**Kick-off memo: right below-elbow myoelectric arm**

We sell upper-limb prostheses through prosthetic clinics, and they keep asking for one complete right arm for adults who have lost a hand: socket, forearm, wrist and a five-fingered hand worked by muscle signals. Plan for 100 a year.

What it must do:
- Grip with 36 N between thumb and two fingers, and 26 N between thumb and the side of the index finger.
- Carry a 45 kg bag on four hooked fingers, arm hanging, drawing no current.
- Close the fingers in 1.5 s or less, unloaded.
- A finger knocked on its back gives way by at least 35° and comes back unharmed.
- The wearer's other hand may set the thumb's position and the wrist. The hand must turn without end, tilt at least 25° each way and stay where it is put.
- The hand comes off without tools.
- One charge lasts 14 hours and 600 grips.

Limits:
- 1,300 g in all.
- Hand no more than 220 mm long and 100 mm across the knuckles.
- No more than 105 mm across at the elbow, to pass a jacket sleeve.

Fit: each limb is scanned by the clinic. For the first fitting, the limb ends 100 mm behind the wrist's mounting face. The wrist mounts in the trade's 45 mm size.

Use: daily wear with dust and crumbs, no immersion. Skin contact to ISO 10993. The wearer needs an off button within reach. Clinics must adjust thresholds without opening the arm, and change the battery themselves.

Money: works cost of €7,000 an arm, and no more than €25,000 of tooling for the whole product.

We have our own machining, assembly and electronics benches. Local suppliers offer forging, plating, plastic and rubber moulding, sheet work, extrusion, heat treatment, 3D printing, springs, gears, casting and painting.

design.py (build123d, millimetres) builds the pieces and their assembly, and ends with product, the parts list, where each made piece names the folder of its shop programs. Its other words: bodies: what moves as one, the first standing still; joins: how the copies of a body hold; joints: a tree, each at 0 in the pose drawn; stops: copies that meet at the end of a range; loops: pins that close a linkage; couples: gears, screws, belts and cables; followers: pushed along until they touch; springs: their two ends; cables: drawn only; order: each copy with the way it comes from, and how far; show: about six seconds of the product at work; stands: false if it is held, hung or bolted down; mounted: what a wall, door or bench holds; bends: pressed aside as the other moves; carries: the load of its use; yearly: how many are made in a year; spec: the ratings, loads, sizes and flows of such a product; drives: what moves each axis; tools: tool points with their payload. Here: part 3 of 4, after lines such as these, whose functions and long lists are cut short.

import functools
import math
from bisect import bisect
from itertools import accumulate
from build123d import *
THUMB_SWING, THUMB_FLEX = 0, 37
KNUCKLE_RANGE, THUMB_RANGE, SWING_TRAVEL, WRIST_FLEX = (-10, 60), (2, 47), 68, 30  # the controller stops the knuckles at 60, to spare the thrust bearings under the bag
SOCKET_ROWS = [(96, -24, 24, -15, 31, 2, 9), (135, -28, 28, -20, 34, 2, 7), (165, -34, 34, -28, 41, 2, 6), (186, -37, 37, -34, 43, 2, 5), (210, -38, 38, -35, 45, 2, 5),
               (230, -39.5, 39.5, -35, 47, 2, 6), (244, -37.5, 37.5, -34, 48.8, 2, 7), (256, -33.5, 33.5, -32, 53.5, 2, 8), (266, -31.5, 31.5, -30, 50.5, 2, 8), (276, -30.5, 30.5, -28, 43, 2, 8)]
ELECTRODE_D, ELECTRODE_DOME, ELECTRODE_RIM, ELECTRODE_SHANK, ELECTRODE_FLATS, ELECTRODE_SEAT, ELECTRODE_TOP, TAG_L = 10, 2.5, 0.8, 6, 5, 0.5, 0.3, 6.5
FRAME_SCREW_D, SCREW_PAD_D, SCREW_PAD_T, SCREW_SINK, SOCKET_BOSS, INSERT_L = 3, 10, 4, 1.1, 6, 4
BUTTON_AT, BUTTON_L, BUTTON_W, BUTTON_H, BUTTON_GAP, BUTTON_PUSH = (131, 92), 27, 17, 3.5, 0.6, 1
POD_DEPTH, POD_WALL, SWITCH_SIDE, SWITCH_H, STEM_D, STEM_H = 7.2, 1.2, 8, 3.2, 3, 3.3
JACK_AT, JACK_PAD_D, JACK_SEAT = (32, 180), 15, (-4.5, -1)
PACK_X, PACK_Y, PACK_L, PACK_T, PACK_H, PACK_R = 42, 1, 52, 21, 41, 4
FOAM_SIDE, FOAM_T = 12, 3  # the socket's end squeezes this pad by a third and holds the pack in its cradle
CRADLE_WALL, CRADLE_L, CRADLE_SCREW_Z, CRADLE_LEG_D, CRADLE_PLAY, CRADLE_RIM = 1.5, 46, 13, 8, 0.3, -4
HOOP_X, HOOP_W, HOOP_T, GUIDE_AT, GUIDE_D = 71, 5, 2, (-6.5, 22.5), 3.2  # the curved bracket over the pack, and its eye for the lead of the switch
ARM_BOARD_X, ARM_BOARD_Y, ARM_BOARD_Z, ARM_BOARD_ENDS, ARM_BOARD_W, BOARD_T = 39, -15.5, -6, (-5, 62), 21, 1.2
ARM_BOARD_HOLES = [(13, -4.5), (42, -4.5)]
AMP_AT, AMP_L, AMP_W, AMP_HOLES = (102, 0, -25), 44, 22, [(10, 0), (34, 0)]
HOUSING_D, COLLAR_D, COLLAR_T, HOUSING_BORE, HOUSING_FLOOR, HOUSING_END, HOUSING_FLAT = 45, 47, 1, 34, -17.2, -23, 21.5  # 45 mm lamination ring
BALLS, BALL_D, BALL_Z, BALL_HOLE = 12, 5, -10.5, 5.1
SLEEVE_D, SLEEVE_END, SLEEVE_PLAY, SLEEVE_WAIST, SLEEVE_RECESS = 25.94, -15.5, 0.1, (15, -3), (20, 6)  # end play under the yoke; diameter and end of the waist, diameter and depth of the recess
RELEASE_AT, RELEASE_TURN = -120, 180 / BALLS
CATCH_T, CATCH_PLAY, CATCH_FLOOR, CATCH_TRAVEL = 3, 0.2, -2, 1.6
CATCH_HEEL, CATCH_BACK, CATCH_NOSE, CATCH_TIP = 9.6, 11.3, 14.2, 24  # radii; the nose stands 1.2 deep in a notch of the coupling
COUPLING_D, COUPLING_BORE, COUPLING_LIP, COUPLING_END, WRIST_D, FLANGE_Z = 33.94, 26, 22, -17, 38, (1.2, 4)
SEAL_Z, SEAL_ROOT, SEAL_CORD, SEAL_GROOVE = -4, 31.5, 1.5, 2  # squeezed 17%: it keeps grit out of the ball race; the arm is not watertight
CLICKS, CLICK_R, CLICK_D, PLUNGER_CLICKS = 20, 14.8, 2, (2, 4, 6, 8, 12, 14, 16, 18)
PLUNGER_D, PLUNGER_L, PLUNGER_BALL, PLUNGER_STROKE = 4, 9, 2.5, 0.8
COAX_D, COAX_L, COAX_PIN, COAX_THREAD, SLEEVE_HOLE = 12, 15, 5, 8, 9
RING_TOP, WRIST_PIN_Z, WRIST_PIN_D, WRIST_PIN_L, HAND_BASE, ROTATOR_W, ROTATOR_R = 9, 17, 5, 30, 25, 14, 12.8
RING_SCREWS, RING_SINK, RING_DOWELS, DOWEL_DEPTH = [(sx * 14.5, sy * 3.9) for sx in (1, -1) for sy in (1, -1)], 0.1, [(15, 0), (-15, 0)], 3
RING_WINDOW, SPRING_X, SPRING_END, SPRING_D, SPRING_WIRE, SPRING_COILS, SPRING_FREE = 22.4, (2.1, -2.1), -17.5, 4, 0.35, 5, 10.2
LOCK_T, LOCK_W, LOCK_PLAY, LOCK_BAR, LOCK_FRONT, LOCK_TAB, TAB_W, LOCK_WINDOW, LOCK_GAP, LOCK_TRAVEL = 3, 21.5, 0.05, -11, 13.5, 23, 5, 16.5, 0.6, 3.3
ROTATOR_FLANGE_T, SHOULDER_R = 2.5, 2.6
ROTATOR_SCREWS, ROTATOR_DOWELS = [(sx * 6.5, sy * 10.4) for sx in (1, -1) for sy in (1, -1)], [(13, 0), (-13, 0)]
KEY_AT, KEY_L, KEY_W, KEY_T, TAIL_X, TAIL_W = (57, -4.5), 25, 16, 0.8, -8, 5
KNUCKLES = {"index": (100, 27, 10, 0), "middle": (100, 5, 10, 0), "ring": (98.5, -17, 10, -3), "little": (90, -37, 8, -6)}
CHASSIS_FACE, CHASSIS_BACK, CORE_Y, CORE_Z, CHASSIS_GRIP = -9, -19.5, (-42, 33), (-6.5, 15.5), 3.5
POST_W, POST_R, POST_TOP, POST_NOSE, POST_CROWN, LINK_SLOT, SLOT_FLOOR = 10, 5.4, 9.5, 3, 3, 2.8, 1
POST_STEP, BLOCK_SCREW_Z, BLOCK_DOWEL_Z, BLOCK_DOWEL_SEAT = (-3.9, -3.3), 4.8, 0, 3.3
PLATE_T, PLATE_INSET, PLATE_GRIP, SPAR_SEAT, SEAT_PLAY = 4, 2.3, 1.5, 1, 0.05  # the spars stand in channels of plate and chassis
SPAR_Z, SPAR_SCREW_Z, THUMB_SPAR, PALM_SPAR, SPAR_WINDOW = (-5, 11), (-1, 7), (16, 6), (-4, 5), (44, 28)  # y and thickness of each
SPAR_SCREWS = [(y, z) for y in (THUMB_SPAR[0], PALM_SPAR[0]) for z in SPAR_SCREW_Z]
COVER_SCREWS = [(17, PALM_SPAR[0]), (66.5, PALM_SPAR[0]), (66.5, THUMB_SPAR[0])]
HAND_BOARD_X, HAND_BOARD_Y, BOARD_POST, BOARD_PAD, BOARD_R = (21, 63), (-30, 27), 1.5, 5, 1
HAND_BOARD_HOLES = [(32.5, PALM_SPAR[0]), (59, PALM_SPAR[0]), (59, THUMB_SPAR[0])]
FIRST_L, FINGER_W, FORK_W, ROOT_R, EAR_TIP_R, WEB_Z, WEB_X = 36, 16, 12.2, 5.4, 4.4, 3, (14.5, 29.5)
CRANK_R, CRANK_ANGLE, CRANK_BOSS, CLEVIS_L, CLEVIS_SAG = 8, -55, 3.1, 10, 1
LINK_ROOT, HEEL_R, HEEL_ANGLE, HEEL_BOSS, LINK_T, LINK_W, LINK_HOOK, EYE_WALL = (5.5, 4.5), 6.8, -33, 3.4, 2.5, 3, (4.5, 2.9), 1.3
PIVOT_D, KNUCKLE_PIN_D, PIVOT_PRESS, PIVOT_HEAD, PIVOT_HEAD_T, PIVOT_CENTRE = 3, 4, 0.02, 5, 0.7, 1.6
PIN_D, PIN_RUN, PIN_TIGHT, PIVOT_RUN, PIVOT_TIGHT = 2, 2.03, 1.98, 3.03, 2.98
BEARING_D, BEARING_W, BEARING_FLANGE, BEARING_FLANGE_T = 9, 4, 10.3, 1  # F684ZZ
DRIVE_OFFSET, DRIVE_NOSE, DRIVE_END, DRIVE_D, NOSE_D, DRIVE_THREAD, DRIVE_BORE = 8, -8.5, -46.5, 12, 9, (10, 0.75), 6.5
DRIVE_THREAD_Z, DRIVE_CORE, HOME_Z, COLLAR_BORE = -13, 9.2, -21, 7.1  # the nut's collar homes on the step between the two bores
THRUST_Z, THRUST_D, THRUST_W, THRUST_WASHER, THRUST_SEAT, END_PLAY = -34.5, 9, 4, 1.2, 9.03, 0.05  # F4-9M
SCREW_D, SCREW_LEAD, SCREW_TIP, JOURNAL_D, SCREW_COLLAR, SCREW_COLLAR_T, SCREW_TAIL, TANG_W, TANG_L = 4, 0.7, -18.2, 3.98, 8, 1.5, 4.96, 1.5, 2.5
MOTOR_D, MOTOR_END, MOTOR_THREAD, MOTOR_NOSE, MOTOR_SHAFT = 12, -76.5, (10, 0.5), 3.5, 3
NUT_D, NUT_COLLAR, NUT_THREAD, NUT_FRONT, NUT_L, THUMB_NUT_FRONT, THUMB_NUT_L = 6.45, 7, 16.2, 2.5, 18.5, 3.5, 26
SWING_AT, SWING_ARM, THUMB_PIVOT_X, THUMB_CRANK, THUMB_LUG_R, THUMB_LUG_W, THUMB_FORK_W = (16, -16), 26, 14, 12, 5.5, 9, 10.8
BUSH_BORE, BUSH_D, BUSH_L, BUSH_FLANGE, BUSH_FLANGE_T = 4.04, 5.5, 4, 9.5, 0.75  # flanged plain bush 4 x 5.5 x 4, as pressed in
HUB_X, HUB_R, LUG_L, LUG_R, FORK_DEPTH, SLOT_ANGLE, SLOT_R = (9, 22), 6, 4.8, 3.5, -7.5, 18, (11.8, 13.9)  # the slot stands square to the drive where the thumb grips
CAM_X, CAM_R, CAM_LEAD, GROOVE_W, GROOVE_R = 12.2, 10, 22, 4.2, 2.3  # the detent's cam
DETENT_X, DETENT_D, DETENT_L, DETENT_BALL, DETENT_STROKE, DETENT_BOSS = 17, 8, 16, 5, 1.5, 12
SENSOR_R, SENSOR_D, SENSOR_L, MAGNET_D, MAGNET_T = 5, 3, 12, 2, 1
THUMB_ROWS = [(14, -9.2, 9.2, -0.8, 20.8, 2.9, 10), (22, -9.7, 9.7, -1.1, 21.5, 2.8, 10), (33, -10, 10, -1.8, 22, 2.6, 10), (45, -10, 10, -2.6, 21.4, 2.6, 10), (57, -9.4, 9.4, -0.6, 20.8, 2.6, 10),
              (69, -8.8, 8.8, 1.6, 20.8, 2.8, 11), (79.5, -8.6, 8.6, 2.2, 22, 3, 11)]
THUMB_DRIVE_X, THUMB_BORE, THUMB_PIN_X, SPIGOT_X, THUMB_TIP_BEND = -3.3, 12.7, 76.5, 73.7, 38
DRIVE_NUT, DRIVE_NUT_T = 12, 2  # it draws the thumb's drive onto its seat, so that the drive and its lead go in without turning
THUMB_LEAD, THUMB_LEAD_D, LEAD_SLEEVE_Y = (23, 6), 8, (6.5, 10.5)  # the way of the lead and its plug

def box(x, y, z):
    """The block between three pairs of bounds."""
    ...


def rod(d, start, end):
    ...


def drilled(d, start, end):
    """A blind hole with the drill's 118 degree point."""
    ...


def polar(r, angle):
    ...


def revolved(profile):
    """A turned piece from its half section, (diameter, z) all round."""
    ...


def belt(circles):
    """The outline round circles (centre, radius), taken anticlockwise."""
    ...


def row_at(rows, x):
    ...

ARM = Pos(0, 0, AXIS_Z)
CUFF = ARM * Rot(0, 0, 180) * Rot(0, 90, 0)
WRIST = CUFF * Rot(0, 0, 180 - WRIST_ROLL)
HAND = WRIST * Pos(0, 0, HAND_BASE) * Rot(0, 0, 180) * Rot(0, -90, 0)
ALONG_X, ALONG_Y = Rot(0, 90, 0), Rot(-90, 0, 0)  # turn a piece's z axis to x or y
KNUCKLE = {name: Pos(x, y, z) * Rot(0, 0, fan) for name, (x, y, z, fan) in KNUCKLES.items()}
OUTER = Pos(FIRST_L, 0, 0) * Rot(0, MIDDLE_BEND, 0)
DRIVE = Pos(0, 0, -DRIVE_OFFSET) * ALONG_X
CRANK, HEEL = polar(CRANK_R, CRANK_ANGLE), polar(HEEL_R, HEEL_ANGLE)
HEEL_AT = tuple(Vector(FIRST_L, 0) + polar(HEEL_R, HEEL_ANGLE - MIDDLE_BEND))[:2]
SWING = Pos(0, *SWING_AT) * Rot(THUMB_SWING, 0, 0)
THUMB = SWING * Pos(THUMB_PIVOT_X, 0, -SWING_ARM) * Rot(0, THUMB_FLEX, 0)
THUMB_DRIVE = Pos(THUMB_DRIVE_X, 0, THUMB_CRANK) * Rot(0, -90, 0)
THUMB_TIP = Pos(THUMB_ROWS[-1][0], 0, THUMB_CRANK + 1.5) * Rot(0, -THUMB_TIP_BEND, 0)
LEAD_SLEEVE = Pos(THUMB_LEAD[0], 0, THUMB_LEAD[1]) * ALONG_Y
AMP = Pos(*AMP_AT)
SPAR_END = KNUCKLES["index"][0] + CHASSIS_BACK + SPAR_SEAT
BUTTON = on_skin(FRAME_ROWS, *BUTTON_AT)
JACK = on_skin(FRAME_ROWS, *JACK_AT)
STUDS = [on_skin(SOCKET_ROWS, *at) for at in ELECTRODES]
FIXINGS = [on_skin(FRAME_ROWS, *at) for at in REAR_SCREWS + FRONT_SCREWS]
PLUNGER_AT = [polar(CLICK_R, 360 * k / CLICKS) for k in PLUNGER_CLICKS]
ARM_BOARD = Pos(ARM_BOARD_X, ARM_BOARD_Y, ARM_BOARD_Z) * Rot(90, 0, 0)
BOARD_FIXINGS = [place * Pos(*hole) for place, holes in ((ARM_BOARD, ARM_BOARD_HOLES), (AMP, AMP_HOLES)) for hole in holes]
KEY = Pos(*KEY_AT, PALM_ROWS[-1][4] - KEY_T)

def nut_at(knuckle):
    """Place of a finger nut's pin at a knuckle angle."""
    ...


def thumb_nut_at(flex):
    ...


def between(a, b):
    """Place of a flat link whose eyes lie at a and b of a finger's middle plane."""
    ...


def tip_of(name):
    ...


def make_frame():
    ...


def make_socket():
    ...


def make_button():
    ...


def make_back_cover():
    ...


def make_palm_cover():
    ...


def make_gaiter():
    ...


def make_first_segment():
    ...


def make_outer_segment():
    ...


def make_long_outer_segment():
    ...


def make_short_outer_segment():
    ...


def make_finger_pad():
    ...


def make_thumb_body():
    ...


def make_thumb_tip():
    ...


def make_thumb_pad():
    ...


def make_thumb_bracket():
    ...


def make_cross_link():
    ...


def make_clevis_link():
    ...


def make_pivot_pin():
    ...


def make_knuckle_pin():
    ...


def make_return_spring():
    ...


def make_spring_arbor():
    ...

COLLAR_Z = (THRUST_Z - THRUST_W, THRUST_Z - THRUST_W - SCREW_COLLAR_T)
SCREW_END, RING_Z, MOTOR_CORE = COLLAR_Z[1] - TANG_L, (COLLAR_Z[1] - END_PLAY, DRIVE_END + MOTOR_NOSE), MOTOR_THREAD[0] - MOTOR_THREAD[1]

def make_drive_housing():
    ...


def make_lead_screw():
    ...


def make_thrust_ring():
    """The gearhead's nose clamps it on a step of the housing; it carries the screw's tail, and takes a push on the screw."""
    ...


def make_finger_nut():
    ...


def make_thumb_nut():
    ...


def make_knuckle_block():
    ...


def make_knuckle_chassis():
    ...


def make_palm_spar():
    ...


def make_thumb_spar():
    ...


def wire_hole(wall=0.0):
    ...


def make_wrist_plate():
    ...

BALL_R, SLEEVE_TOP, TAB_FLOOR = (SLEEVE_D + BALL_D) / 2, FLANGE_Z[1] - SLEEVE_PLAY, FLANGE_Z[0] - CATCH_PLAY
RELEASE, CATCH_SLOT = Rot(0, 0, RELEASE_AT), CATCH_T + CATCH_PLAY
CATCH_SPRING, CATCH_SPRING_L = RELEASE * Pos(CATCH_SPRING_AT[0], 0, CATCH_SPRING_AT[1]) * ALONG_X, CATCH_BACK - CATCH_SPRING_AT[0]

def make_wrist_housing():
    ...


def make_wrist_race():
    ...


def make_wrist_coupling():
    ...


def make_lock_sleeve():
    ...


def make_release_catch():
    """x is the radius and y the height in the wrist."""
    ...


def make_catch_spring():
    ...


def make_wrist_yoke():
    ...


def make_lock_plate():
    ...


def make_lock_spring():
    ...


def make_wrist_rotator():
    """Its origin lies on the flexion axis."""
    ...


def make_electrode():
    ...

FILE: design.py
def make_cradle():
    front, floor = PACK_X - 2, -PACK_H / 2 - CRADLE_PLAY - CRADLE_WALL
    high, wide = PACK_H + 2 * CRADLE_PLAY, PACK_T + 2 * CRADLE_PLAY
    with BuildPart() as cradle:
        with BuildSketch(Plane.YZ.offset(front)):  # the trough
            with Locations((PACK_Y, 0)):
                SlotOverall(high + 2 * CRADLE_WALL, wide + 2 * CRADLE_WALL, rotation=90)
            with Locations((PACK_Y, CRADLE_RIM)):
                Rectangle(high, high, align=(Align.CENTER, Align.MIN), mode=Mode.SUBTRACT)
        extrude(amount=CRADLE_L)
        with BuildSketch(Plane.YZ.offset(front)):  # the pack's end stop joins the legs
            SlotCenterToCenter(2 * CRADLE_SCREW_Z, CRADLE_LEG_D + 2, rotation=90)
        extrude(amount=PACK_X - front, both=True)
        with BuildSketch(Plane.YZ.offset(HOOP_X)):
            with Locations((PACK_Y, 0)):
                SlotOverall(high + 2 * HOOP_T, wide + 2 * HOOP_T, rotation=90)
            add(belt([((PACK_Y, (high - wide) / 2), wide / 2 + HOOP_T / 2), (GUIDE_AT, GUIDE_D / 2 + 1)]))
            with Locations(GUIDE_AT):
                Circle(GUIDE_D / 2, mode=Mode.SUBTRACT)
        extrude(amount=HOOP_W)
        add([rod(CRADLE_LEG_D, (-HOUSING_END, 0, z), (PACK_X, 0, z)) for z in (CRADLE_SCREW_Z, -CRADLE_SCREW_Z)])
        add([ARM_BOARD * rod(6, (x, y, 0), (x, y, -5.5)) for x, y in ARM_BOARD_HOLES])
        with BuildSketch(Plane.XZ):  # tail that carries the amplifier under the socket's end
            end = AMP_AT[0] + AMP_HOLES[1][0]
            Polygon((front + CRADLE_L - 26, floor + 2.5), (AMP_AT[0] - 3, AMP_AT[2] - 3), (end, AMP_AT[2] - 3), (end, AMP_AT[2] - 0.8), (AMP_AT[0] - 2, AMP_AT[2] - 0.8), (front + CRADLE_L - 2, floor + 1.4), align=None)
        extrude(amount=4, both=True)
        add([AMP * rod(6, (x, y, 0), (x, y, -4)) for x, y in AMP_HOLES])
        with BuildSketch(Plane.YZ.offset(PACK_X)):
            with Locations((PACK_Y, 0)):
                SlotOverall(high, wide, rotation=90)
        extrude(amount=PACK_L, mode=Mode.SUBTRACT)
        add([rod(3.4, (0, 0, z), (PACK_X, 0, z)) + rod(6, (4 - HOUSING_END, 0, z), (PACK_X, 0, z)) for z in (CRADLE_SCREW_Z, -CRADLE_SCREW_Z)], mode=Mode.SUBTRACT)
        add([place * rod(3, (0, 0, 0), (0, 0, -6)) for place in BOARD_FIXINGS], mode=Mode.SUBTRACT)  # for M2 inserts
    return cradle.part


def bare_board(x, y, holes, d):
    with BuildPart() as board:
        with BuildSketch():
            with Locations((x[0], y[0])):
                RectangleRounded(x[1] - x[0], y[1] - y[0], BOARD_R, align=Align.MIN)
            with Locations(*holes):
                Circle(d / 2, mode=Mode.SUBTRACT)
        extrude(amount=BOARD_T)
    return board.part


def make_power_board():
    return bare_board(ARM_BOARD_ENDS, (-ARM_BOARD_W / 2, ARM_BOARD_W / 2), ARM_BOARD_HOLES, 2.4)


def make_amplifier_board():
    return bare_board((0, AMP_L), (-AMP_W / 2, AMP_W / 2), AMP_HOLES, 2.4)


def make_hand_board():
    return bare_board(HAND_BOARD_X, HAND_BOARD_Y, HAND_BOARD_HOLES, 2.2)


# ---------------------------------------------------------------- bought parts, to their catalogue sizes


def screw(d, length, head, key, top, deep):
    """A screw below z = 0; head: its half section from the shank outward and up."""
    with BuildPart() as piece:
        add(revolved([(0, -length), (0.76 * d, -length), (d, 0.12 * d - length), *head, (0, top)]))
        with BuildSketch(Plane.XY.offset(top)):
            RegularPolygon(key / 2, 6, major_radius=False)
        extrude(amount=-deep, mode=Mode.SUBTRACT)
    return piece.part


def make_cap_screw(d, length):
    head, key = {2: (3.8, 1.5), 2.5: (4.5, 2), 3: (5.5, 2.5)}[d]  # ISO 4762
    return screw(d, length, [(d, 0), (head, 0), (head, 0.9 * d), (head - 0.16 * d, d)], key, d, 0.55 * d)


def make_button_screw(d, length):
    dome = [(d * across, d * high) for across, high in ((1, 0), (1.9, 0), (1.9, 0.08), (1.73, 0.22), (1.4, 0.4), (0.85, 0.55))]  # ISO 7380
    return screw(d, length, dome, {3: 2, 4: 2.5}[d], 0.55 * d, d / 3)


def make_sunk_screw(length):
    return screw(2.5, length, [(2.5, -1.55), (5.6, 0)], 1.5, 0, 1.1)  # ISO 10642 M2.5


def ring(inside, outside, z0, z1):
    return revolved([(inside, z0), (outside, z0), (outside, z1), (inside, z1)])


def make_dowel(d, length):
    return revolved([(0, 0), (d - 0.4, 0), (d, 0.2), (d, length - 0.2), (d - 0.4, length), (0, length)])


def make_wrist_pin():
    with BuildPart() as pin:
        add(make_dowel(WRIST_PIN_D, WRIST_PIN_L))
        add(drilled(2.5, (0, 0, WRIST_PIN_L), (0, 0, WRIST_PIN_L - 5)), mode=Mode.SUBTRACT)  # for the puller
    return pin.part


def make_bearing_outer():
    inside, end = (BEARING_D + KNUCKLE_PIN_D) / 2, BEARING_FLANGE_T - BEARING_W
    return revolved([(inside, end), (BEARING_D, end), (BEARING_D, 0), (BEARING_FLANGE, 0), (BEARING_FLANGE, BEARING_FLANGE_T), (inside, BEARING_FLANGE_T)])


def make_bearing_inner():
    return ring(KNUCKLE_PIN_D, (BEARING_D + KNUCKLE_PIN_D) / 2 - 0.1, BEARING_FLANGE_T - BEARING_W, BEARING_FLANGE_T)


def make_thumb_bush():
    end = BUSH_FLANGE_T - BUSH_L
    return revolved([(BUSH_BORE, end), (BUSH_D - 0.6, end), (BUSH_D, end + 0.5), (BUSH_D, 0), (BUSH_FLANGE, 0), (BUSH_FLANGE, BUSH_FLANGE_T), (BUSH_BORE + 0.4, BUSH_FLANGE_T),
                     (BUSH_BORE, BUSH_FLANGE_T - 0.2)])


def make_thrust_bearing_outer():
    """The housing's washer, with balls and cage."""
    return ring(SCREW_D + 0.2, THRUST_D, COLLAR_Z[0] + THRUST_WASHER, THRUST_Z)


def make_thrust_bearing_inner():
    return ring(SCREW_D, THRUST_D - 0.2, COLLAR_Z[0], COLLAR_Z[0] + THRUST_WASHER)


def make_gearmotor():
    face, shoulder, seam, bore = DRIVE_END + MOTOR_NOSE, DRIVE_END - 0.3, DRIVE_END - 6, MOTOR_SHAFT + 0.06
    return revolved([(bore, seam), (bore, face), (MOTOR_THREAD[0], face), (MOTOR_THREAD[0], shoulder), (MOTOR_D, shoulder), (MOTOR_D, seam + 0.2), (MOTOR_D - 0.4, seam), (MOTOR_D, seam - 0.2),
                     (MOTOR_D, MOTOR_END + 0.3), (MOTOR_D - 0.6, MOTOR_END), (0, MOTOR_END), (0, seam)])


def make_gearmotor_shaft():
    with BuildPart() as shaft:
        add(rod(MOTOR_SHAFT, (0, 0, DRIVE_END - 5.9), (0, 0, SCREW_END + TANG_L - 0.1)))
        with Locations((0, 1 + TANG_W / 2, SCREW_END - 0.2), (0, -1 - TANG_W / 2, SCREW_END - 0.2)):
            Box(MOTOR_SHAFT + 1, 2, 5, align=(Align.CENTER, Align.CENTER, Align.MIN), mode=Mode.SUBTRACT)
    return shaft.part


def make_plunger(d, length, ball):
    with BuildPart() as plunger:
        add(revolved([(0, -length), (d - 0.6, -length), (d, 0.3 - length), (d, -0.3), (d - 0.6, 0), (ball, 0), (ball, -0.15), (ball + 0.1, -0.15), (ball + 0.1, -0.6 * length), (0, -0.6 * length)]))
        with Locations((0, 0, -length)):
            Box(2 * d, 0.15 * d, 0.35 * d, mode=Mode.SUBTRACT)
    return plunger.part


def make_ball(d):
    with BuildPart() as ball:
        Sphere(d / 2)
    return ball.part


def make_seal():
    with BuildPart() as seal:
        Torus((SEAL_ROOT + SEAL_CORD) / 2, SEAL_CORD / 2)
    return seal.part


def make_coaxial_plug():
    tip = SLEEVE_END + COAX_L - 2
    with BuildPart() as plug:
        add(revolved([(0, tip), (COAX_PIN - 1, tip), (COAX_PIN, tip - 1), (COAX_PIN, HOUSING_FLOOR), (COAX_THREAD, HOUSING_FLOOR), (COAX_THREAD, HOUSING_END), (0, HOUSING_END)]))
        with BuildSketch(Plane.XY.offset(HOUSING_END)):
            RegularPolygon(5, 6, major_radius=False)
        extrude(amount=-3)
    return plug.part


def make_coaxial_socket():
    top = SLEEVE_END + COAX_L
    return revolved([(COAX_PIN + 0.06, SLEEVE_END), (COAX_D, SLEEVE_END), (COAX_D, top), (0, top), (0, top - 1.8), (COAX_PIN + 0.06, top - 1.8)])


def make_switch():
    with BuildPart() as switch:
        Box(SWITCH_SIDE, SWITCH_SIDE, SWITCH_H, align=(Align.CENTER, Align.CENTER, Align.MIN))
        add(rod(STEM_D + 1.1, (0, 0, 0.4), (0, 0, 2.4)) + rod(STEM_D + 0.1, (0, 0, 2), (0, 0, 5)), mode=Mode.SUBTRACT)
    return switch.part


def make_switch_stem():
    collar = 0.4 + BUTTON_PUSH
    return revolved([(0, collar), (STEM_D + 1, collar), (STEM_D + 1, 2.4), (STEM_D, 2.4), (STEM_D, SWITCH_H + STEM_H), (0, SWITCH_H + STEM_H)])


def make_jack():
    return revolved([(0, -13), (6.5, -13), (6.5, -8), (8, -8), (8, 0), (10, 0), (10, 2), (5.7, 2), (5.7, -7), (2, -7), (2, 0), (0, 0)])


def make_nut(d, across, thickness):
    with BuildPart() as nut:
        with BuildSketch():
            RegularPolygon(across / 2, 6, major_radius=False, rotation=30)
            Circle(d / 2, mode=Mode.SUBTRACT)
        extrude(amount=thickness)
    return nut.part


def make_pack():
    with BuildPart() as pack:
        with BuildSketch(Plane.YZ):
            SlotOverall(PACK_H, PACK_T, rotation=90)
        extrude(amount=PACK_L)
        fillet(pack.faces().filter_by(Axis.X).edges(), PACK_R)
    return pack.part


def make_foam_pad():
    with BuildPart() as pad:
        Box(FOAM_T, FOAM_SIDE, FOAM_SIDE, align=(Align.MIN, Align.CENTER, Align.CENTER))
    return pad.part


def make_tag():
    with BuildPart() as tag:
        with BuildSketch():
            Circle(5.5 / 2)
            with Locations((TAG_L / 2, 0)):
                SlotCenterToCenter(TAG_L, 2.4)
            Circle(3.2 / 2, mode=Mode.SUBTRACT)
            with Locations((TAG_L, 0)):
                Circle(0.5, mode=Mode.SUBTRACT)
        extrude(amount=0.3)
    return tag.part


def make_wrist_bush():
    with BuildPart() as bush:
        add(wire_hole() - wire_hole(0.5))
        add(box((0, PLATE_T), (-20, 20), (-20, 20)), mode=Mode.INTERSECT)
    return bush.part


def make_key():
    with BuildPart() as key:
        with BuildSketch():
            Ellipse(KEY_L / 2, KEY_W / 2)
        extrude(amount=KEY_T)
        with Locations((0, 0, KEY_T)):
            Cone(5, 3.5, 0.4, align=(Align.CENTER, Align.CENTER, Align.MIN))
    return key.part


# ---------------------------------------------------------------- assembly

FINGERS = [HAND * place for place in KNUCKLE.values()]  # index, middle, ring, little
OUTER_OF = ["Outer segment", "Long outer segment", "Outer segment", "Short outer segment"]
PIN_SIDE = [1, -1, -1, -1]  # the side from which each finger's pins go in
DIGITS = [*FINGERS, HAND * THUMB]
DRIVES = [*(f * DRIVE for f in FINGERS), HAND * THUMB * THUMB_DRIVE]
NUT_PIN, THUMB_NUT_PIN = (nut_at(0), -DRIVE_OFFSET), (thumb_nut_at(THUMB_FLEX), THUMB_CRANK)
FLIP = Rot(180, 0, 0)
PLUNGERS = [CUFF * Pos(x, y, HOUSING_FLOOR) for x, y in PLUNGER_AT]
DETENT = HAND * Pos(DETENT_X, SWING_AT[0], SWING_AT[1] + CAM_R + 0.1) * FLIP
# centre of a plunger's ball, from its nose: in a dimple of the coupling, and on the edges of a groove in the thumb's cam
SEATED = COUPLING_END - HOUSING_FLOOR + CLICK_D / 2 - PLUNGER_BALL / math.sqrt(2)
DETENT_SEATED = CAM_R + 0.1 - math.sqrt(CAM_R**2 - GROOVE_W**2 / 4) - math.sqrt(DETENT_BALL**2 - GROOVE_W**2) / 2
SENSOR = HAND * Pos(HUB_X[1], SWING_AT[0], SWING_AT[1] + SENSOR_R) * ALONG_X
LOCK_SPRINGS = [WRIST * Pos(x, SPRING_END, FLANGE_Z[1] + SPRING_D / 2 + 0.1) * ALONG_Y for x in SPRING_X]
TAGS = [ARM * place * Pos(0, 0, ELECTRODE_SEAT + 0.8) * Rot(0, 0, turn) for place, turn in zip(STUDS, (205, -40, 175, 170, 240, 155, 40))]
SWITCH = ARM * BUTTON * Pos(0, 0, -POD_DEPTH)
HAND_BOARD = HAND * Pos(0, 0, SPAR_Z[1] + BOARD_POST)


def across(place, xz, y, side=1):
    """A place at xz of a finger's middle plane, y out to one side, with z pointing out to that side."""
    return place * Pos(xz[0], side * y, xz[1]) * Rot(-90 * side, 0, 0)


if __name__ == "__main__":
    first, outer, pad, pivot = make_first_segment(), make_outer_segment(), make_finger_pad(), make_pivot_pin()
    link, clevis, spring, block = make_cross_link(), make_clevis_link(), make_return_spring(), make_knuckle_block()
    housing, lead_screw, nut, motor, shaft = make_drive_housing(), make_lead_screw(), make_finger_nut(), make_gearmotor(), make_gearmotor_shaft()
    thrust_outer, thrust_inner, thrust_ring = make_thrust_bearing_outer(), make_thrust_bearing_inner(), make_thrust_ring()
    bearing_outer, bearing_inner, knuckle_pin, arbor, lock_spring = make_bearing_outer(), make_bearing_inner(), make_knuckle_pin(), make_spring_arbor(), make_lock_spring()
    pin6, pin8, heel_pin, crank_pin = make_dowel(PIN_D, 6), make_dowel(PIN_D, 8), make_dowel(PIVOT_D, 10), make_dowel(PIVOT_D, FINGER_W)
    m2x5, m25x6, m25x8, m3x8, insert = make_cap_screw(2, 5), make_cap_screw(2.5, 6), make_cap_screw(2.5, 8), make_cap_screw(3, 8), ring(2, 3, -3, 0)
    electrode, tag, washer, plunger = make_electrode(), make_tag(), ring(3.2, 9, 0, 0.8), make_plunger(PLUNGER_D, PLUNGER_L, PLUNGER_BALL)
    assembly = Compound(children=[
        ARM * make_socket(),  # Socket-1
        ARM * make_frame(),  # Frame-1
        *[ARM * place * Pos(0, 0, -SCREW_PAD_T) * ring(FRAME_SCREW_D, FRAME_SCREW_D + 1, -INSERT_L, 0) for place in FIXINGS],  # Socket insert
        *[ARM * place * Pos(0, 0, -SCREW_SINK) * make_button_screw(FRAME_SCREW_D, 6) for place in FIXINGS],  # Frame screw
        *[ARM * place * electrode for place in STUDS],  # Electrode
        *[ARM * place * Pos(0, 0, ELECTRODE_SEAT) * washer for place in STUDS],  # Electrode washer
        *[place * tag for place in TAGS],  # Electrode tag
        *[place * Pos(0, 0, 0.3) * make_button_screw(3, 5) for place in TAGS],  # Electrode screw
        SWITCH * make_switch(),  # Power switch-1
        SWITCH * make_switch_stem(),  # Power switch stem-1
        ARM * BUTTON * make_button(),  # Button-1
        ARM * JACK * Pos(0, 0, JACK_SEAT[1]) * make_jack(),  # Charge socket-1
        ARM * JACK * Pos(0, 0, JACK_SEAT[0]) * FLIP * make_nut(8, 13, 4),  # Charge socket nut-1
        ARM * make_cradle(),  # Cradle-1
        *[ARM * Pos(4 - HOUSING_END, 0, z) * ALONG_X * m3x8 for z in (CRADLE_SCREW_Z, -CRADLE_SCREW_Z)],  # Cradle screw
        ARM * Pos(PACK_X, PACK_Y, 0) * make_pack(),  # Battery-1
        ARM * Pos(PACK_X + PACK_L, PACK_Y, SOCKET_ROWS[0][6]) * make_foam_pad(),  # Battery pad-1
        ARM * ARM_BOARD * make_power_board(),  # Power board-1
        ARM * AMP * make_amplifier_board(),  # Amplifier board-1
        *[ARM * place * insert for place in BOARD_FIXINGS],  # Cradle insert
        *[ARM * place * Pos(0, 0, BOARD_T) * m2x5 for place in BOARD_FIXINGS],  # Arm board screw
        CUFF * make_wrist_housing(),  # Wrist housing-1
        CUFF * make_wrist_race(),  # Wrist race-1
        CUFF * make_coaxial_plug(),  # Coaxial plug-1
        *[place * plunger for place in PLUNGERS],  # Plunger
        *[place * Pos(0, 0, SEATED) * make_ball(PLUNGER_BALL) for place in PLUNGERS],  # Plunger ball
        WRIST * make_wrist_coupling(),  # Wrist coupling-1
        WRIST * Pos(0, 0, SEAL_Z) * make_seal(),  # Wrist seal-1
        *[WRIST * Pos(*polar(BALL_R, 360 * k / BALLS), BALL_Z) * make_ball(BALL_D) for k in range(BALLS)],  # Locking ball
        WRIST * make_lock_sleeve(),  # Lock sleeve-1
        WRIST * RELEASE * Pos(0, CATCH_T / 2, 0) * Rot(90, 0, 0) * make_release_catch(),  # Release catch-1
        WRIST * CATCH_SPRING * make_catch_spring(),  # Catch spring-1
        WRIST * make_coaxial_socket(),  # Coaxial socket-1
        WRIST * make_wrist_yoke(),  # Wrist yoke-1
        *[WRIST * Pos(x, y, RING_TOP - RING_SINK) * make_sunk_screw(8) for x, y in RING_SCREWS],  # Yoke screw
        *[WRIST * Pos(x, y, FLANGE_Z[1] - DOWEL_DEPTH) * pin6 for x, y in RING_DOWELS],  # Yoke dowel
        WRIST * Pos(0, 0, FLANGE_Z[1] + LOCK_PLAY) * make_lock_plate(),  # Lock plate-1
        *[place * lock_spring for place in LOCK_SPRINGS],  # Lock spring
        WRIST * Pos(0, 0, WRIST_PIN_Z) * make_wrist_rotator(),  # Wrist rotator-1
        across(WRIST, (0, WRIST_PIN_Z), -WRIST_PIN_L / 2, -1) * make_wrist_pin(),  # Wrist pin-1
        *[WRIST * Pos(x, y, HAND_BASE - ROTATOR_FLANGE_T) * FLIP * make_sunk_screw(6) for x, y in ROTATOR_SCREWS],  # Rotator screw
        *[WRIST * Pos(x, y, HAND_BASE - DOWEL_DEPTH) * pin6 for x, y in ROTATOR_DOWELS],  # Rotator dowel
        HAND * make_wrist_plate(),  # Wrist plate-1
        HAND * make_wrist_bush(),  # Wrist lead sleeve-1
        HAND * make_thumb_spar(),  # Thumb spar-1
        HAND * make_palm_spar(),  # Palm spar-1
        *[HAND * Pos(PLATE_T - PLATE_GRIP, y, z) * Rot(0, -90, 0) * m25x6 for y, z in SPAR_SCREWS],  # Plate screw
        *[HAND * Pos(SPAR_END + CHASSIS_GRIP, y, z) * ALONG_X * m25x8 for y, z in SPAR_SCREWS],  # Chassis screw
        HAND * make_knuckle_chassis(),  # Knuckle chassis-1
        *[f * block for f in FINGERS[2:]],  # Knuckle block
        *[f * Pos(CHASSIS_BACK, 0, BLOCK_SCREW_Z) * Rot(0, -90, 0) * make_cap_screw(3, 14) for f in FINGERS[2:]],  # Block screw
        *[f * Pos(CHASSIS_FACE - BLOCK_DOWEL_SEAT, 0, BLOCK_DOWEL_Z) * ALONG_X * pin6 for f in FINGERS[2:]],  # Block dowel
        *[across(d, (0, 0), POST_W / 2, side) * bearing_outer for d in FINGERS for side in (1, -1)],  # Knuckle bearing outer
        *[across(d, (0, 0), POST_W / 2, side) * bearing_inner for d in FINGERS for side in (1, -1)],  # Knuckle bearing inner
        *[across(DIGITS[4], (0, 0), THUMB_LUG_W / 2, side) * make_thumb_bush() for side in (1, -1)],  # Thumb bush
        *[f * first for f in FINGERS],  # First segment
        *[across(d, (0, 0), FINGER_W / 2, side) * knuckle_pin for d, side in zip(DIGITS, [*PIN_SIDE, 1])],  # Knuckle pin
        *[across(f, (FIRST_L, 0), FINGER_W / 2, side) * pivot for f, side in zip(FINGERS, PIN_SIDE)],  # Pivot pin
        *[f * OUTER * outer for f in FINGERS[::2]],  # Outer segment
        FINGERS[1] * OUTER * make_long_outer_segment(),  # Long outer segment-1
        FINGERS[3] * OUTER * make_short_outer_segment(),  # Short outer segment-1
        *[f * OUTER * tip_of(name) * pad for f, name in zip(FINGERS, OUTER_OF)],  # Finger pad
        *[f * between(LINK_ROOT, HEEL_AT) * link for f in FINGERS],  # Cross link
        *[across(f, LINK_ROOT, -4) * pin8 for f in FINGERS],  # Link pin
        *[across(f, HEEL_AT, -5) * heel_pin for f in FINGERS],  # Heel pin
        *[f * Pos(FIRST_L, 0, 0) * spring for f in FINGERS],  # Return spring
        *[across(f, (FIRST_L, 0), 0) * arbor for f in FINGERS],  # Spring arbor
        *[f * between(NUT_PIN, CRANK) * clevis for f in FINGERS],  # Clevis link
        *[across(f, NUT_PIN, -3) * pin6 for f in FINGERS],  # Nut pin
        *[across(d, xz, -FINGER_W / 2) * crank_pin for d, xz in zip(DIGITS, [CRANK] * 4 + [THUMB_NUT_PIN])],  # Crank pin
        *[d * Pos(0, 0, NUT_PIN[0]) * nut for d in DRIVES[:4]],  # Finger nut
        DRIVES[4] * Pos(0, 0, THUMB_DRIVE_X - THUMB_NUT_PIN[0]) * make_thumb_nut(),  # Thumb nut-1
        *[d * housing for d in DRIVES],  # Drive housing
        *[d * lead_screw for d in DRIVES],  # Lead screw
        *[d * thrust_outer for d in DRIVES],  # Thrust bearing outer
        *[d * thrust_inner for d in DRIVES],  # Thrust bearing inner
        *[d * thrust_ring for d in DRIVES],  # Thrust ring
        *[d * motor for d in DRIVES[:4]],  # Gearmotor
        *[d * shaft for d in DRIVES[:4]],  # Gearmotor shaft
        DRIVES[4] * motor,  # Thumb gearmotor-1
        DRIVES[4] * shaft,  # Thumb gearmotor shaft-1
        HAND * SWING * make_thumb_bracket(),  # Thumb bracket-1
        HAND * Pos(PLATE_T + 0.5, *SWING_AT) * ALONG_X * make_dowel(PIVOT_D, 22),  # Swing pin-1
        DETENT * make_plunger(DETENT_D, DETENT_L, DETENT_BALL),  # Thumb plunger-1
        DETENT * Pos(0, 0, DETENT_SEATED) * make_ball(DETENT_BALL),  # Thumb plunger ball-1
        HAND * SWING * Pos(HUB_X[1] - MAGNET_T - 0.2, 0, SENSOR_R) * ALONG_X * make_dowel(MAGNET_D, MAGNET_T),  # Thumb magnet-1
        SENSOR * Pos(0, 0, 0.6) * make_dowel(SENSOR_D, SENSOR_L),  # Thumb sensor-1
        HAND * THUMB * make_thumb_body(),  # Thumb body-1
        DRIVES[4] * Pos(0, 0, THUMB_DRIVE_X - THUMB_ROWS[0][0]) * make_nut(DRIVE_THREAD[0], DRIVE_NUT, DRIVE_NUT_T),  # Thumb drive nut-1
        HAND * THUMB * LEAD_SLEEVE * ring(1.8, THUMB_LEAD_D, *LEAD_SLEEVE_Y),  # Thumb lead sleeve-1
        HAND * THUMB * make_thumb_tip(),  # Thumb tip-1
        across(HAND * THUMB, (THUMB_PIN_X, THUMB_CRANK), row_at(THUMB_ROWS, THUMB_PIN_X)[2]) * pivot,  # Pivot pin-5
        HAND * THUMB * THUMB_TIP * make_thumb_pad(),  # Thumb pad-1
        HAND_BOARD * make_hand_board(),  # Hand board-1
        *[HAND_BOARD * Pos(x, y, BOARD_T) * m2x5 for x, y in HAND_BOARD_HOLES],  # Board screw
        HAND * make_back_cover(),  # Back cover-1
        HAND * KEY * make_key(),  # Programme key-1
        *[HAND * Pos(x, y, SPAR_Z[1]) * FLIP * insert for x, y in COVER_SCREWS],  # Cover insert
        HAND * make_palm_cover(),  # Palm cover-1
        *[HAND * Pos(x, y, SPAR_Z[0] - 1.5) * FLIP * make_cap_screw(2, 20) for x, y in COVER_SCREWS],  # Cover screw
        HAND * make_gaiter(),  # Gaiter-1
    ])


# ---------------------------------------------------------------- product


def at(place, *point):
    return [round(v, 4) for v in (place * Pos(*point)).position]


def way(place, *direction):
    return [round(v, 6) for v in (place * Pos(*direction)).position - place.position]


def each(name, numbers):
    return [f"{name}-{n}" for n in (range(1, numbers + 1) if isinstance(numbers, int) else numbers)]


def by_digit(finger, thumb):
    return {**dict.fromkeys(KNUCKLES, finger), "thumb": thumb}


def made(name, material, finish, **more):
    return {name: {"folder": name.lower().replace(" ", "_"), "material": material, "finish": finish, **more}}


def thread(male, d, pitch, start, end):
    return {"male": male, "d": d, "pitch": pitch, "from": list(start), "to": list(end)}


def hinge(name, on, moves, place, xz=(0, 0), axis=(0, 1, 0), **more):
    return {"name": name, "type": "hinge", "on": on, "moves": moves, "at": at(place, xz[0], 0, xz[1]), "axis": way(place, *axis), **more}

def slide(name, on, moves, place, axis, travel, **more):
    return {"name": name, "type": "slide", "on": on, "moves": moves, "at": at(place, 0, 0, 0), "axis": way(place, *axis), "range": travel, **more}


def put(copies, place=None, *moves, **more):
    """A step of the order; its moves lead from the piece's place outward, in the axes of place."""
    step = {"put": [copies] if isinstance(copies, str) else copies, **more}
    if len(moves) == 1:
        travel = math.hypot(*moves[0])
        step.update({"from": way(place, *(v / travel for v in moves[0])), "travel": travel})
    elif moves:
        step["path"] = [way(place, *move) for move in moves]
    return step


NAMES = [*KNUCKLES, "thumb"]
OUTER_COPY = ["Outer segment-1", "Long outer segment-1", "Outer segment-2", "Short outer segment-1"]
POST_COPY = ["Knuckle chassis-1", "Knuckle chassis-1", "Knuckle block-1", "Knuckle block-2"]
FORK_COPY = [*each("First segment", 4), "Thumb bracket-1"]
NUT_COPY = [*each("Finger nut", 4), "Thumb nut-1"]
CLICK_BALLS = [*each("Plunger ball", len(PLUNGERS)), "Thumb plunger ball-1"]
THUMB_CLICK = f"click {len(CLICK_BALLS)}"
ALUMINIUM, HARD_ALUMINIUM = "aluminium 6061-T6", "aluminium 7075-T6"
VOLTS, MOTOR_OHMS, MOTOR_CONSTANT = 7.4, 2.2, 4.1  # a coreless 12 mm motor; N mm an ampere
BRIDGE_OHMS, SHUNT_OHMS = 0.2, by_digit(0.05, 0.2)
GEARHEAD_YIELD, SCREW_TORQUE = 0.8, 0.36  # efficiency; N mm that the greased screw takes for each newton
RATIOS, CRANKS = by_digit(16, 35), by_digit(CRANK_R, THUMB_CRANK)
# Short-time ratings: a squeeze lasts a quarter of a second, and the screws hold a grip without current. The controller keeps each winding's mean loss under 0.4 W.
RATED_AMPS, LIMIT_AMPS = by_digit(1.75, 0.85), by_digit(2.17, 1.05)
STALL_AMPS, MOTOR_RPM = {name: min(VOLTS / (MOTOR_OHMS + BRIDGE_OHMS + SHUNT_OHMS[name]), amps) for name, amps in LIMIT_AMPS.items()}, VOLTS / MOTOR_CONSTANT * 30000 / math.pi
SUPPLY_AMPS = 5.25  # the controller chops each bridge at its limit, and pulses them in turn so that the pack gives no more than this
STALL = {name: MOTOR_CONSTANT * STALL_AMPS[name] * ratio * GEARHEAD_YIELD for name, ratio in RATIOS.items()}
PEAK_THRUST = {name: torque / SCREW_TORQUE for name, torque in STALL.items()}
THRUST = {name: newtons * RATED_AMPS[name] / STALL_AMPS[name] for name, newtons in PEAK_THRUST.items()}
HOOK_KG, TRIPOD_GRIP, KEY_GRIP, FINGER_LEVER, THUMB_LEVER = 45, 36, 26, 94, 100  # the grips in N; the levers from pivot to pad, with the coupled joint
FINGER_MOTOR, THUMB_MOTOR = (f"planetary gear motor {MOTOR_D} mm, {RATIOS[name]}:1, {VOLTS} V, {MOTOR_RPM / RATIOS[name]:.0f} rpm, {STALL[name] / 1000:.3f} N m at {STALL_AMPS[name]:.2f} A, encoder"
                             for name in ("index", "thumb"))
MOTOR_COPY, SHAFT_COPY = ([*each(f"Gearmotor{part}", 4), f"Thumb gearmotor{part}-1"] for part in ("", " shaft"))
OUTER_RINGS, INNER_RINGS = (each(f"Knuckle bearing {part}", 8) for part in ("outer", "inner"))
# A knuckle's pair bears 450 N at rest, against 440 N from its drive (540 N at peak) or from a 45 kg bag in the crook of the fingers; a key grip on the index's side puts 200 N on one bearing.
KNUCKLE_BEARING = "shielded flanged ball bearing F684ZZ, 4 x 9 x 4, greased, 225 N static"
# Swinging the thumb by its pad puts 295 N on a bush, and its drive 170 N.
THUMB_BUSH = "flanged plain bush 4 x 5.5 x 4, flange 9.5, plastic"  # 780 N at rest
THRUST_BEARING = "thrust ball bearing F4-9M, 4 x 9 x 4, 640 N static"  # the bag puts 550 N on it
PLUNGER = "spring plunger with ball, M4 x 9, slotted, reinforced spring 12 to 22 N, locking patch"
THUMB_PLUNGER = "spring plunger with ball, M8 x 16, slotted, reinforced spring 47 to 73 N, locking patch"
COAX = "coaxial wrist connector (slip ring), 5 rings, 7.4 V 6 A, with plugged leads"
POWER_SWITCH = "low latching push switch 8 x 8, 12 V 0.1 A"
DRIVE_THREAD_OF = lambda place: thread(False, *DRIVE_THREAD, at(place, 0, 0, CHASSIS_BACK), at(place, 0, 0, DRIVE_THREAD_Z + 1))

pieces = {
    **made("Socket", "PA12", "#141416 paint"),
    **made("Frame", "PA12", "white paint", inside="#1c1c1e paint"),
    **made("Button", "PA12", "#f0965a paint"),
    **made("Cradle", "PA12", "#8e9094 plastic"),
    **made("Electrode", "stainless steel 316", "stainless steel"),
    **made("Power board", "FR4", "black plastic"),
    **made("Amplifier board", "FR4", "green plastic"),
    **made("Wrist housing", ALUMINIUM, "black anodised aluminium"),
    **made("Wrist race", "stainless steel 420", "stainless steel"),
    **made("Wrist coupling", "stainless steel 420", "blackened steel"),
    **made("Lock sleeve", "stainless steel 420", "stainless steel"),
    **made("Release catch", "stainless steel 304", "stainless steel"),
    **made("Catch spring", "stainless steel 304", "stainless steel"),
    **made("Wrist yoke", HARD_ALUMINIUM, "polished aluminium"),
    **made("Lock plate", "stainless steel 420", "stainless steel"),
    **made("Lock spring", "stainless steel 304", "stainless steel"),
    **made("Wrist rotator", HARD_ALUMINIUM, "polished aluminium"),
    **made("Wrist plate", ALUMINIUM, "aluminium"),
    **made("Thumb spar", HARD_ALUMINIUM, "aluminium"),
    **made("Palm spar", HARD_ALUMINIUM, "aluminium"),
    **made("Knuckle chassis", ALUMINIUM, "clear anodised aluminium", threads=[DRIVE_THREAD_OF(place * DRIVE) for place in KNUCKLE.values()]),
    **made("Knuckle block", ALUMINIUM, "clear anodised aluminium"),
    **made("First segment", "stainless steel 316", "#1c1c1e paint"),
    **made("Outer segment", "PA12", "#1c1c1e paint"),
    **made("Long outer segment", "PA12", "#1c1c1e paint"),
    **made("Short outer segment", "PA12", "#1c1c1e paint"),
    **made("Finger pad", "rubber NBR", "black rubber"),
    **made("Pivot pin", "stainless steel 303", "stainless steel"),
    **made("Knuckle pin", "stainless steel 303", "stainless steel"),
    **made("Cross link", "stainless spring steel 301", "stainless steel"),  # hard as rolled, so that no quench moves its reamed eyes
    **made("Clevis link", "phosphor bronze", "bronze"),
    **made("Return spring", "stainless spring steel 301", "stainless steel", flexible=True),
    **made("Spring arbor", "acetal (POM)", "black plastic"),
    **made("Drive housing", ALUMINIUM, "clear anodised aluminium", threads=[thread(True, *DRIVE_THREAD, (0, 0, DRIVE_THREAD_Z), (0, 0, CHASSIS_BACK + 1.5)),
                                                                              thread(False, *MOTOR_THREAD, (0, 0, DRIVE_END), (0, 0, RING_Z[1] + 1))]),
    **made("Lead screw", "stainless steel 303", "stainless steel", threads=[thread(True, SCREW_D, SCREW_LEAD, (0, 0, SCREW_TIP), (0, 0, THRUST_Z + 0.5))]),
    **made("Thrust ring", "phosphor bronze", "bronze"),
    **made("Finger nut", "brass C360", "brass", threads=[thread(False, SCREW_D, SCREW_LEAD, (0, 0, -NUT_L), (0, 0, NUT_THREAD - NUT_L))]),
    **made("Thumb nut", "brass C360", "brass", threads=[thread(False, SCREW_D, SCREW_LEAD, (0, 0, -THUMB_NUT_L), (0, 0, NUT_THREAD - THUMB_NUT_L))]),
    **made("Thumb bracket", "stainless steel 420", "stainless steel"),
    **made("Thumb body", "aluminium A356", "#1c1c1e paint"),
    **made("Thumb tip", "aluminium A356", "#1c1c1e paint"),
    **made("Thumb pad", "rubber NBR", "black rubber"),
    **made("Hand board", "FR4", "green plastic"),
    **made("Back cover", "PA12", "#1c1c1e paint"),
    **made("Palm cover", "PA12", "black plastic"),
    **made("Gaiter", "silicone", "black rubber"),  # 30 Shore A, so that it folds easily
    **{name: {"bought": size, "finish": "stainless steel"} for name, size in {
        "Frame screw": "ISO7380 M3x6", "Electrode screw": "ISO7380 M3x5", "Cradle screw": "ISO4762 M3x8", "Arm board screw": "ISO4762 M2x5", "Yoke screw": "ISO10642 M2.5x8",
        "Rotator screw": "ISO10642 M2.5x6", "Plate screw": "ISO4762 M2.5x6", "Chassis screw": "ISO4762 M2.5x8", "Block screw": "ISO4762 M3x14", "Board screw": "ISO4762 M2x5",
        "Cover screw": "ISO4762 M2x20", "Block dowel": "ISO2338 2x6", "Yoke dowel": "ISO2338 2x6", "Rotator dowel": "ISO2338 2x6", "Swing pin": "ISO2338 3x22",
        "Locking ball": "BALL 5", "Thumb magnet": "MAGNET 2x1"}.items()},
    "Socket insert": {"bought": "INSERT M3x4"},
    "Cover insert": {"bought": "INSERT M2x3"},
    "Cradle insert": {"bought": "INSERT M2x3"},
    "Wrist seal": {"bought": "ORING 31.5x1.5"},
    "Charge socket": {"bought": "JACK 5.5x2.1"},
    "Charge socket nut": {"bought": "ISO4035 M8x1"},
    **{name: {"bought": f"hardened dowel pin {d} m6 x {length}, stainless, ISO 8734 C1", "material": "hardened stainless steel, 50 HRC", "finish": "stainless steel", "grams": round(0.006 * d * d * length, 2)}
       for name, d, length in (("Crank pin", PIVOT_D, FINGER_W), ("Link pin", PIN_D, 8), ("Nut pin", PIN_D, 6))},
    "Wrist pin": {"bought": "hardened pull dowel 5 m6 x 30, stainless, DIN 7979", "material": "hardened stainless steel, 50 HRC", "finish": "stainless steel", "grams": 4.4},
    "Heel pin": {"bought": "pin 3 x 10, hardened stainless, knurled at one end", "material": "hardened stainless steel, 50 HRC", "finish": "stainless steel", "grams": 0.54},
    "Electrode washer": {"bought": "large washer ISO7093 M3, 9 x 0.8, stainless", "material": "stainless steel", "finish": "stainless steel", "grams": 0.35},
    "Electrode tag": {"bought": "solder tag M3, short", "material": "brass, tinned", "finish": "tinned", "grams": 0.07},
    "Knuckle bearing outer": {"bought": KNUCKLE_BEARING, "material": "bearing steel", "finish": "steel", "grams": 0.76},
    "Knuckle bearing inner": {"bought": KNUCKLE_BEARING, "material": "bearing steel", "finish": "steel", "grams": 0.38},
    "Thumb bush": {"bought": THUMB_BUSH, "material": "filled pa6 with solid lubricant", "finish": "dark grey plastic", "grams": 0.12},
    "Thrust bearing outer": {"bought": THRUST_BEARING, "material": "bearing steel", "finish": "steel", "grams": 0.75},
    "Thrust bearing inner": {"bought": THRUST_BEARING, "material": "bearing steel", "finish": "steel", "grams": 0.42},
    "Thumb drive nut": {"bought": "panel nut M10 x 0.75, 12 across flats, 2 thick", "material": "stainless steel", "finish": "stainless steel", "grams": 0.8,
                        "threads": [thread(False, *DRIVE_THREAD, (0, 0, 0), (0, 0, DRIVE_NUT_T))]},
    **{name: {"bought": unit, "material": "steel", "finish": "nickel steel", "grams": 21, "threads": [thread(True, *MOTOR_THREAD, (0, 0, DRIVE_END), (0, 0, DRIVE_END + MOTOR_NOSE))]}
       for name, unit in (("Gearmotor", FINGER_MOTOR), ("Thumb gearmotor", THUMB_MOTOR))},
    **{name: {"bought": unit, "material": "steel", "finish": "steel", "grams": 0.3} for name, unit in (("Gearmotor shaft", FINGER_MOTOR), ("Thumb gearmotor shaft", THUMB_MOTOR))},
    "Plunger": {"bought": PLUNGER, "material": "mild steel", "finish": "blackened steel", "grams": 0.67, "threads": [thread(True, PLUNGER_D, 0.7, (0, 0, -PLUNGER_L), (0, 0, 0))]},
    "Plunger ball": {"bought": PLUNGER, "material": "hardened steel", "finish": "hardened steel", "grams": 0.064},
    "Thumb plunger": {"bought": THUMB_PLUNGER, "material": "mild steel", "finish": "blackened steel", "grams": 3.8, "threads": [thread(True, DETENT_D, 1.25, (0, 0, -DETENT_L), (0, 0, 0))]},
    "Thumb plunger ball": {"bought": THUMB_PLUNGER, "material": "hardened steel", "finish": "hardened steel", "grams": 0.51},
    "Coaxial plug": {"bought": COAX, "material": "plastic, gold-plated rings", "finish": "brass", "grams": 3, "threads": [thread(True, COAX_THREAD, 0.75, (0, 0, HOUSING_END), (0, 0, HOUSING_FLOOR))]},
    "Coaxial socket": {"bought": COAX, "material": "plastic, gold-plated brushes", "finish": "black plastic", "grams": 3},
    "Power switch": {"bought": POWER_SWITCH, "material": "plastic", "finish": "black plastic", "grams": 0.5},
    "Power switch stem": {"bought": POWER_SWITCH, "material": "plastic", "finish": "white plastic", "grams": 0.05},
    "Battery": {"bought": "lithium-ion battery pack 2S, 7.4 V, 2200 mAh, 6 A, with protection board and thermistor", "material": "lithium-ion cells in a plastic sleeve", "finish": "#595a5f plastic", "grams": 92},
    "Battery pad": {"bought": "self-adhesive foam pad 12 x 12 x 3", "material": "foam", "finish": "black foam", "grams": 0.05},
    "Wrist lead sleeve": {"bought": "slit silicone cable bush, oval 11 x 5, 4 long", "material": "silicone", "finish": "black rubber", "grams": 0.06},
    "Thumb lead sleeve": {"bought": "slit silicone cable bush 8 x 1.8, 4 long", "material": "silicone", "finish": "black rubber", "grams": 0.22},
    "Thumb sensor": {"bought": "Hall switch, cylindrical 3 x 12, on at 15 mT, off at 10 mT, 3.3 V 5 mA, three leads", "material": "plastic", "finish": "black plastic", "grams": 0.3},
    "Programme key": {"bought": "self-adhesive membrane switch, oval 25 x 16, with a flat tail of 60 mm, 4 ways at 1 mm", "material": "polyester", "finish": "#303234 plastic", "grams": 0.4},
}

bodies = {
    "forearm": [],
    "button": ["Button-1", "Power switch stem-1"],
    "wrist": ["Wrist coupling-1", "Wrist seal-1", *each("Locking ball", BALLS), "Wrist yoke-1", *each("Yoke screw", 4), *each("Yoke dowel", 2), *each("Lock spring", 2)],
    "lock sleeve": ["Lock sleeve-1", "Coaxial socket-1", "Catch spring-1"],
    "catch": ["Release catch-1"],
    "wrist lock": ["Lock plate-1"],
    "palm": ["Wrist rotator-1", "Wrist pin-1", *each("Rotator screw", 4), *each("Rotator dowel", 2), "Wrist plate-1", "Wrist lead sleeve-1", "Thumb spar-1", "Palm spar-1", *each("Plate screw", 4),
             *each("Chassis screw", 4), "Knuckle chassis-1", *each("Knuckle block", 2), *each("Block screw", 2), *each("Block dowel", 2), *OUTER_RINGS, *each("Link pin", 4),
             *each("Drive housing", 4), *each("Thrust bearing outer", 4), *each("Thrust ring", 4), *each("Gearmotor", 4), "Swing pin-1", "Thumb plunger-1", "Thumb sensor-1", "Hand board-1",
             *each("Board screw", 3), "Back cover-1", "Programme key-1", *each("Cover insert", 3), "Palm cover-1", *each("Cover screw", 3), "Gaiter-1"],
    "thumb base": ["Thumb bracket-1", "Thumb magnet-1", "Knuckle pin-5"],
    "thumb": ["Thumb body-1", "Thumb tip-1", "Thumb pad-1", "Pivot pin-5", *each("Thumb bush", 2), "Drive housing-5", "Thumb drive nut-1", "Thrust bearing outer-5", "Thrust ring-5",
              MOTOR_COPY[4], "Thumb lead sleeve-1"],
    "thumb nut": ["Thumb nut-1", "Crank pin-5"],
    **{f"click {n}": [ball] for n, ball in enumerate(CLICK_BALLS, 1)},
}
# The thumb leaves a groove at 1.3 N m, above the 1 N m that a grip on a can puts on it. That push puts up to 1.8 N m on the wrist, whose eight plungers click at 2.2 N m.
# Quick disconnect: the sprung catch keys the lock sleeve to the coupling, whatever the load on the hand, and so drives the slip ring. With the hand pressed in, its tab is pushed in (3 to 5 N)
#   and then swung 15 degrees: the balls drop into the sleeve's flutes, and the hand pulls off the coaxial plug. Swung back, the catch snaps out into its notch.
joints = [
    slide("button", "forearm", "button", SWITCH, (0, 0, -1), [0, BUTTON_PUSH]),
    hinge("wrist turn", "forearm", "wrist", WRIST, axis=(0, 0, 1), holds_by=["Plunger ball-1", "Wrist coupling-1"]),
    slide("catch", "lock sleeve", "catch", WRIST * RELEASE * Pos(CATCH_BACK, 0, 0), (-1, 0, 0), [0, CATCH_TRAVEL]),
    hinge("release", "wrist", "lock sleeve", WRIST, axis=(0, 0, 1), range=[0, RELEASE_TURN], after={"catch": CATCH_TRAVEL}, holds_by=["Release catch-1", "Wrist coupling-1"]),
    slide("wrist lock", "wrist", "wrist lock", WRIST * Pos(0, 0, FLANGE_Z[1] + LOCK_T / 2), (0, -1, 0), [0, LOCK_TRAVEL]),
    hinge("wrist flex", "wrist", "palm", WRIST, (0, WRIST_PIN_Z), range=[-WRIST_FLEX, WRIST_FLEX], after={"wrist lock": LOCK_TRAVEL}, holds_by=["Lock plate-1", "Wrist rotator-1"]),
    hinge("thumb swing", "palm", "thumb base", HAND * SWING, (THUMB_PIVOT_X, 0), (1, 0, 0), range=[0, SWING_TRAVEL], holds_by=[CLICK_BALLS[-1], "Thumb bracket-1"]),
    hinge("thumb", "thumb base", "thumb", HAND * THUMB, axis=(0, -1, 0), range=[THUMB_FLEX - THUMB_RANGE[1], THUMB_FLEX - THUMB_RANGE[0]]),
    slide("thumb nut", "thumb", "thumb nut", DRIVES[4] * Pos(0, 0, DRIVE_NOSE), (0, 0, -1), [thumb_nut_at(f) - THUMB_NUT_PIN[0] for f in THUMB_RANGE[::-1]]),
    *[slide(f"click {n}", "forearm", f"click {n}", place, (0, 0, -1), [SEATED + PLUNGER_BALL / 2 - PLUNGER_STROKE, SEATED + PLUNGER_BALL / 2]) for n, place in enumerate(PLUNGERS, 1)],
    slide(THUMB_CLICK, "palm", THUMB_CLICK, DETENT, (0, 0, -1), [DETENT_SEATED + DETENT_BALL / 2 - DETENT_STROKE, DETENT_SEATED + DETENT_BALL / 2]),
]
loops = [{"between": ["thumb base", "thumb nut"], "type": "slot", "at": at(HAND * THUMB, THUMB_NUT_PIN[0], 0, THUMB_CRANK), "axis": way(HAND * THUMB, 0, 1, 0),
          "along": way(HAND * THUMB, THUMB_NUT_PIN[0] / math.hypot(*THUMB_NUT_PIN), 0, THUMB_CRANK / math.hypot(*THUMB_NUT_PIN))}]
springs = [{"copy": f"Lock spring-{n}", "from": ["wrist", at(place, 0, 0, 0)], "to": ["wrist lock", at(place, 0, 0, LOCK_BAR - SPRING_END)]} for n, place in enumerate(LOCK_SPRINGS, 1)]
springs.append({"copy": "Catch spring-1", "from": ["lock sleeve", at(WRIST * CATCH_SPRING, 0, 0, 0)], "to": ["catch", at(WRIST * CATCH_SPRING, 0, 0, CATCH_SPRING_L)]})
stops = [*[{"joint": "thumb swing", "at": end, "between": ["Thumb bracket-1", "Thumb spar-1"]} for end in (0, SWING_TRAVEL)],
         *[{"joint": "wrist flex", "at": end, "between": ["Wrist rotator-1", "Wrist yoke-1"]} for end in (-WRIST_FLEX, WRIST_FLEX)],
         *[{"joint": joint, "at": end, "between": ["Release catch-1", "Wrist coupling-1"]} for joint, end in (("release", 0), ("release", RELEASE_TURN), ("catch", 0))],
         {"joint": "catch", "at": CATCH_TRAVEL, "between": ["Release catch-1", "Lock sleeve-1"]},
         {"joint": "wrist lock", "at": 0, "between": ["Lock plate-1", "Wrist rotator-1"]}, {"joint": "wrist lock", "at": LOCK_TRAVEL, "between": ["Lock plate-1", "Wrist yoke-1"]},
         {"joint": "thumb nut", "at": thumb_nut_at(THUMB_RANGE[1]) - THUMB_NUT_PIN[0], "between": ["Thumb nut-1", "Drive housing-5"]}]
followers = [{"joint": f"click {n}", "between": [ball, "Wrist coupling-1" if n <= len(PLUNGERS) else "Thumb bracket-1"], "toward": -1} for n, ball in enumerate(CLICK_BALLS, 1)]
# Gearmotors, drive housings and the screws in metal go in with medium threadlocker, which is not listed
joins = [
    ["Wrist housing-1", "Frame-1", "glue"], ["Power switch-1", "Frame-1", "glue"], ["Button-1", "Power switch stem-1", "glue"], ["Battery pad-1", "Battery-1", "glue"],
    ["Coaxial socket-1", "Lock sleeve-1", "glue"], ["Programme key-1", "Back cover-1", "glue"], ["Thumb sensor-1", "Thumb spar-1", "glue"], ["Thumb magnet-1", "Thumb bracket-1", "glue"],
    ["Thumb pad-1", "Thumb tip-1", "glue"], ["Wrist lead sleeve-1", "Wrist plate-1", "glue"], ["Thumb lead sleeve-1", "Thumb body-1", "glue"],
    ["Gaiter-1", "Back cover-1", "snap"], ["Gaiter-1", "Palm cover-1", "snap"],
    ["Swing pin-1", "Thumb spar-1", "press"], ["Pivot pin-5", "Thumb body-1", "press"], ["Crank pin-5", "Thumb nut-1", "press"],
    ["Wrist race-1", "Wrist housing-1", "press"], ["Wrist pin-1", "Wrist rotator-1", "press"], *[[bush, "Thumb body-1", "press"] for bush in each("Thumb bush", 2)],
    *[[pin, seat, "press"] for name, seat in (("Block dowel", "Knuckle chassis-1"), ("Yoke dowel", "Wrist coupling-1"), ("Rotator dowel", "Wrist rotator-1")) for pin in each(name, 2)],
    *[[insert, "Socket-1", "press"] for insert in each("Socket insert", len(FIXINGS))], *[[insert, "Back cover-1", "press"] for insert in each("Cover insert", 3)],
    *[[insert, "Cradle-1", "press"] for insert in each("Cradle insert", 4)],  # all inserts are knurled and melted in
]
couples = []
for k, name in enumerate(NAMES):
    n, holder = k + 1, "thumb" if name == "thumb" else "palm"
    bodies[f"{name} screw"] = [f"Lead screw-{n}", f"Thrust bearing inner-{n}", SHAFT_COPY[k]]
    joints.append(hinge(f"{name} screw", holder, f"{name} screw", DRIVES[k], (0, THRUST_Z - THRUST_W / 2), (0, 0, 1)))
    couples.append({"follows": f"{name} screw", "drive": f"{name} nut", "ratio": 360 / SCREW_LEAD, "between": [f"Lead screw-{n}", NUT_COPY[k]]})
    joins.append([f"Knuckle pin-{n}", FORK_COPY[k], "press"])
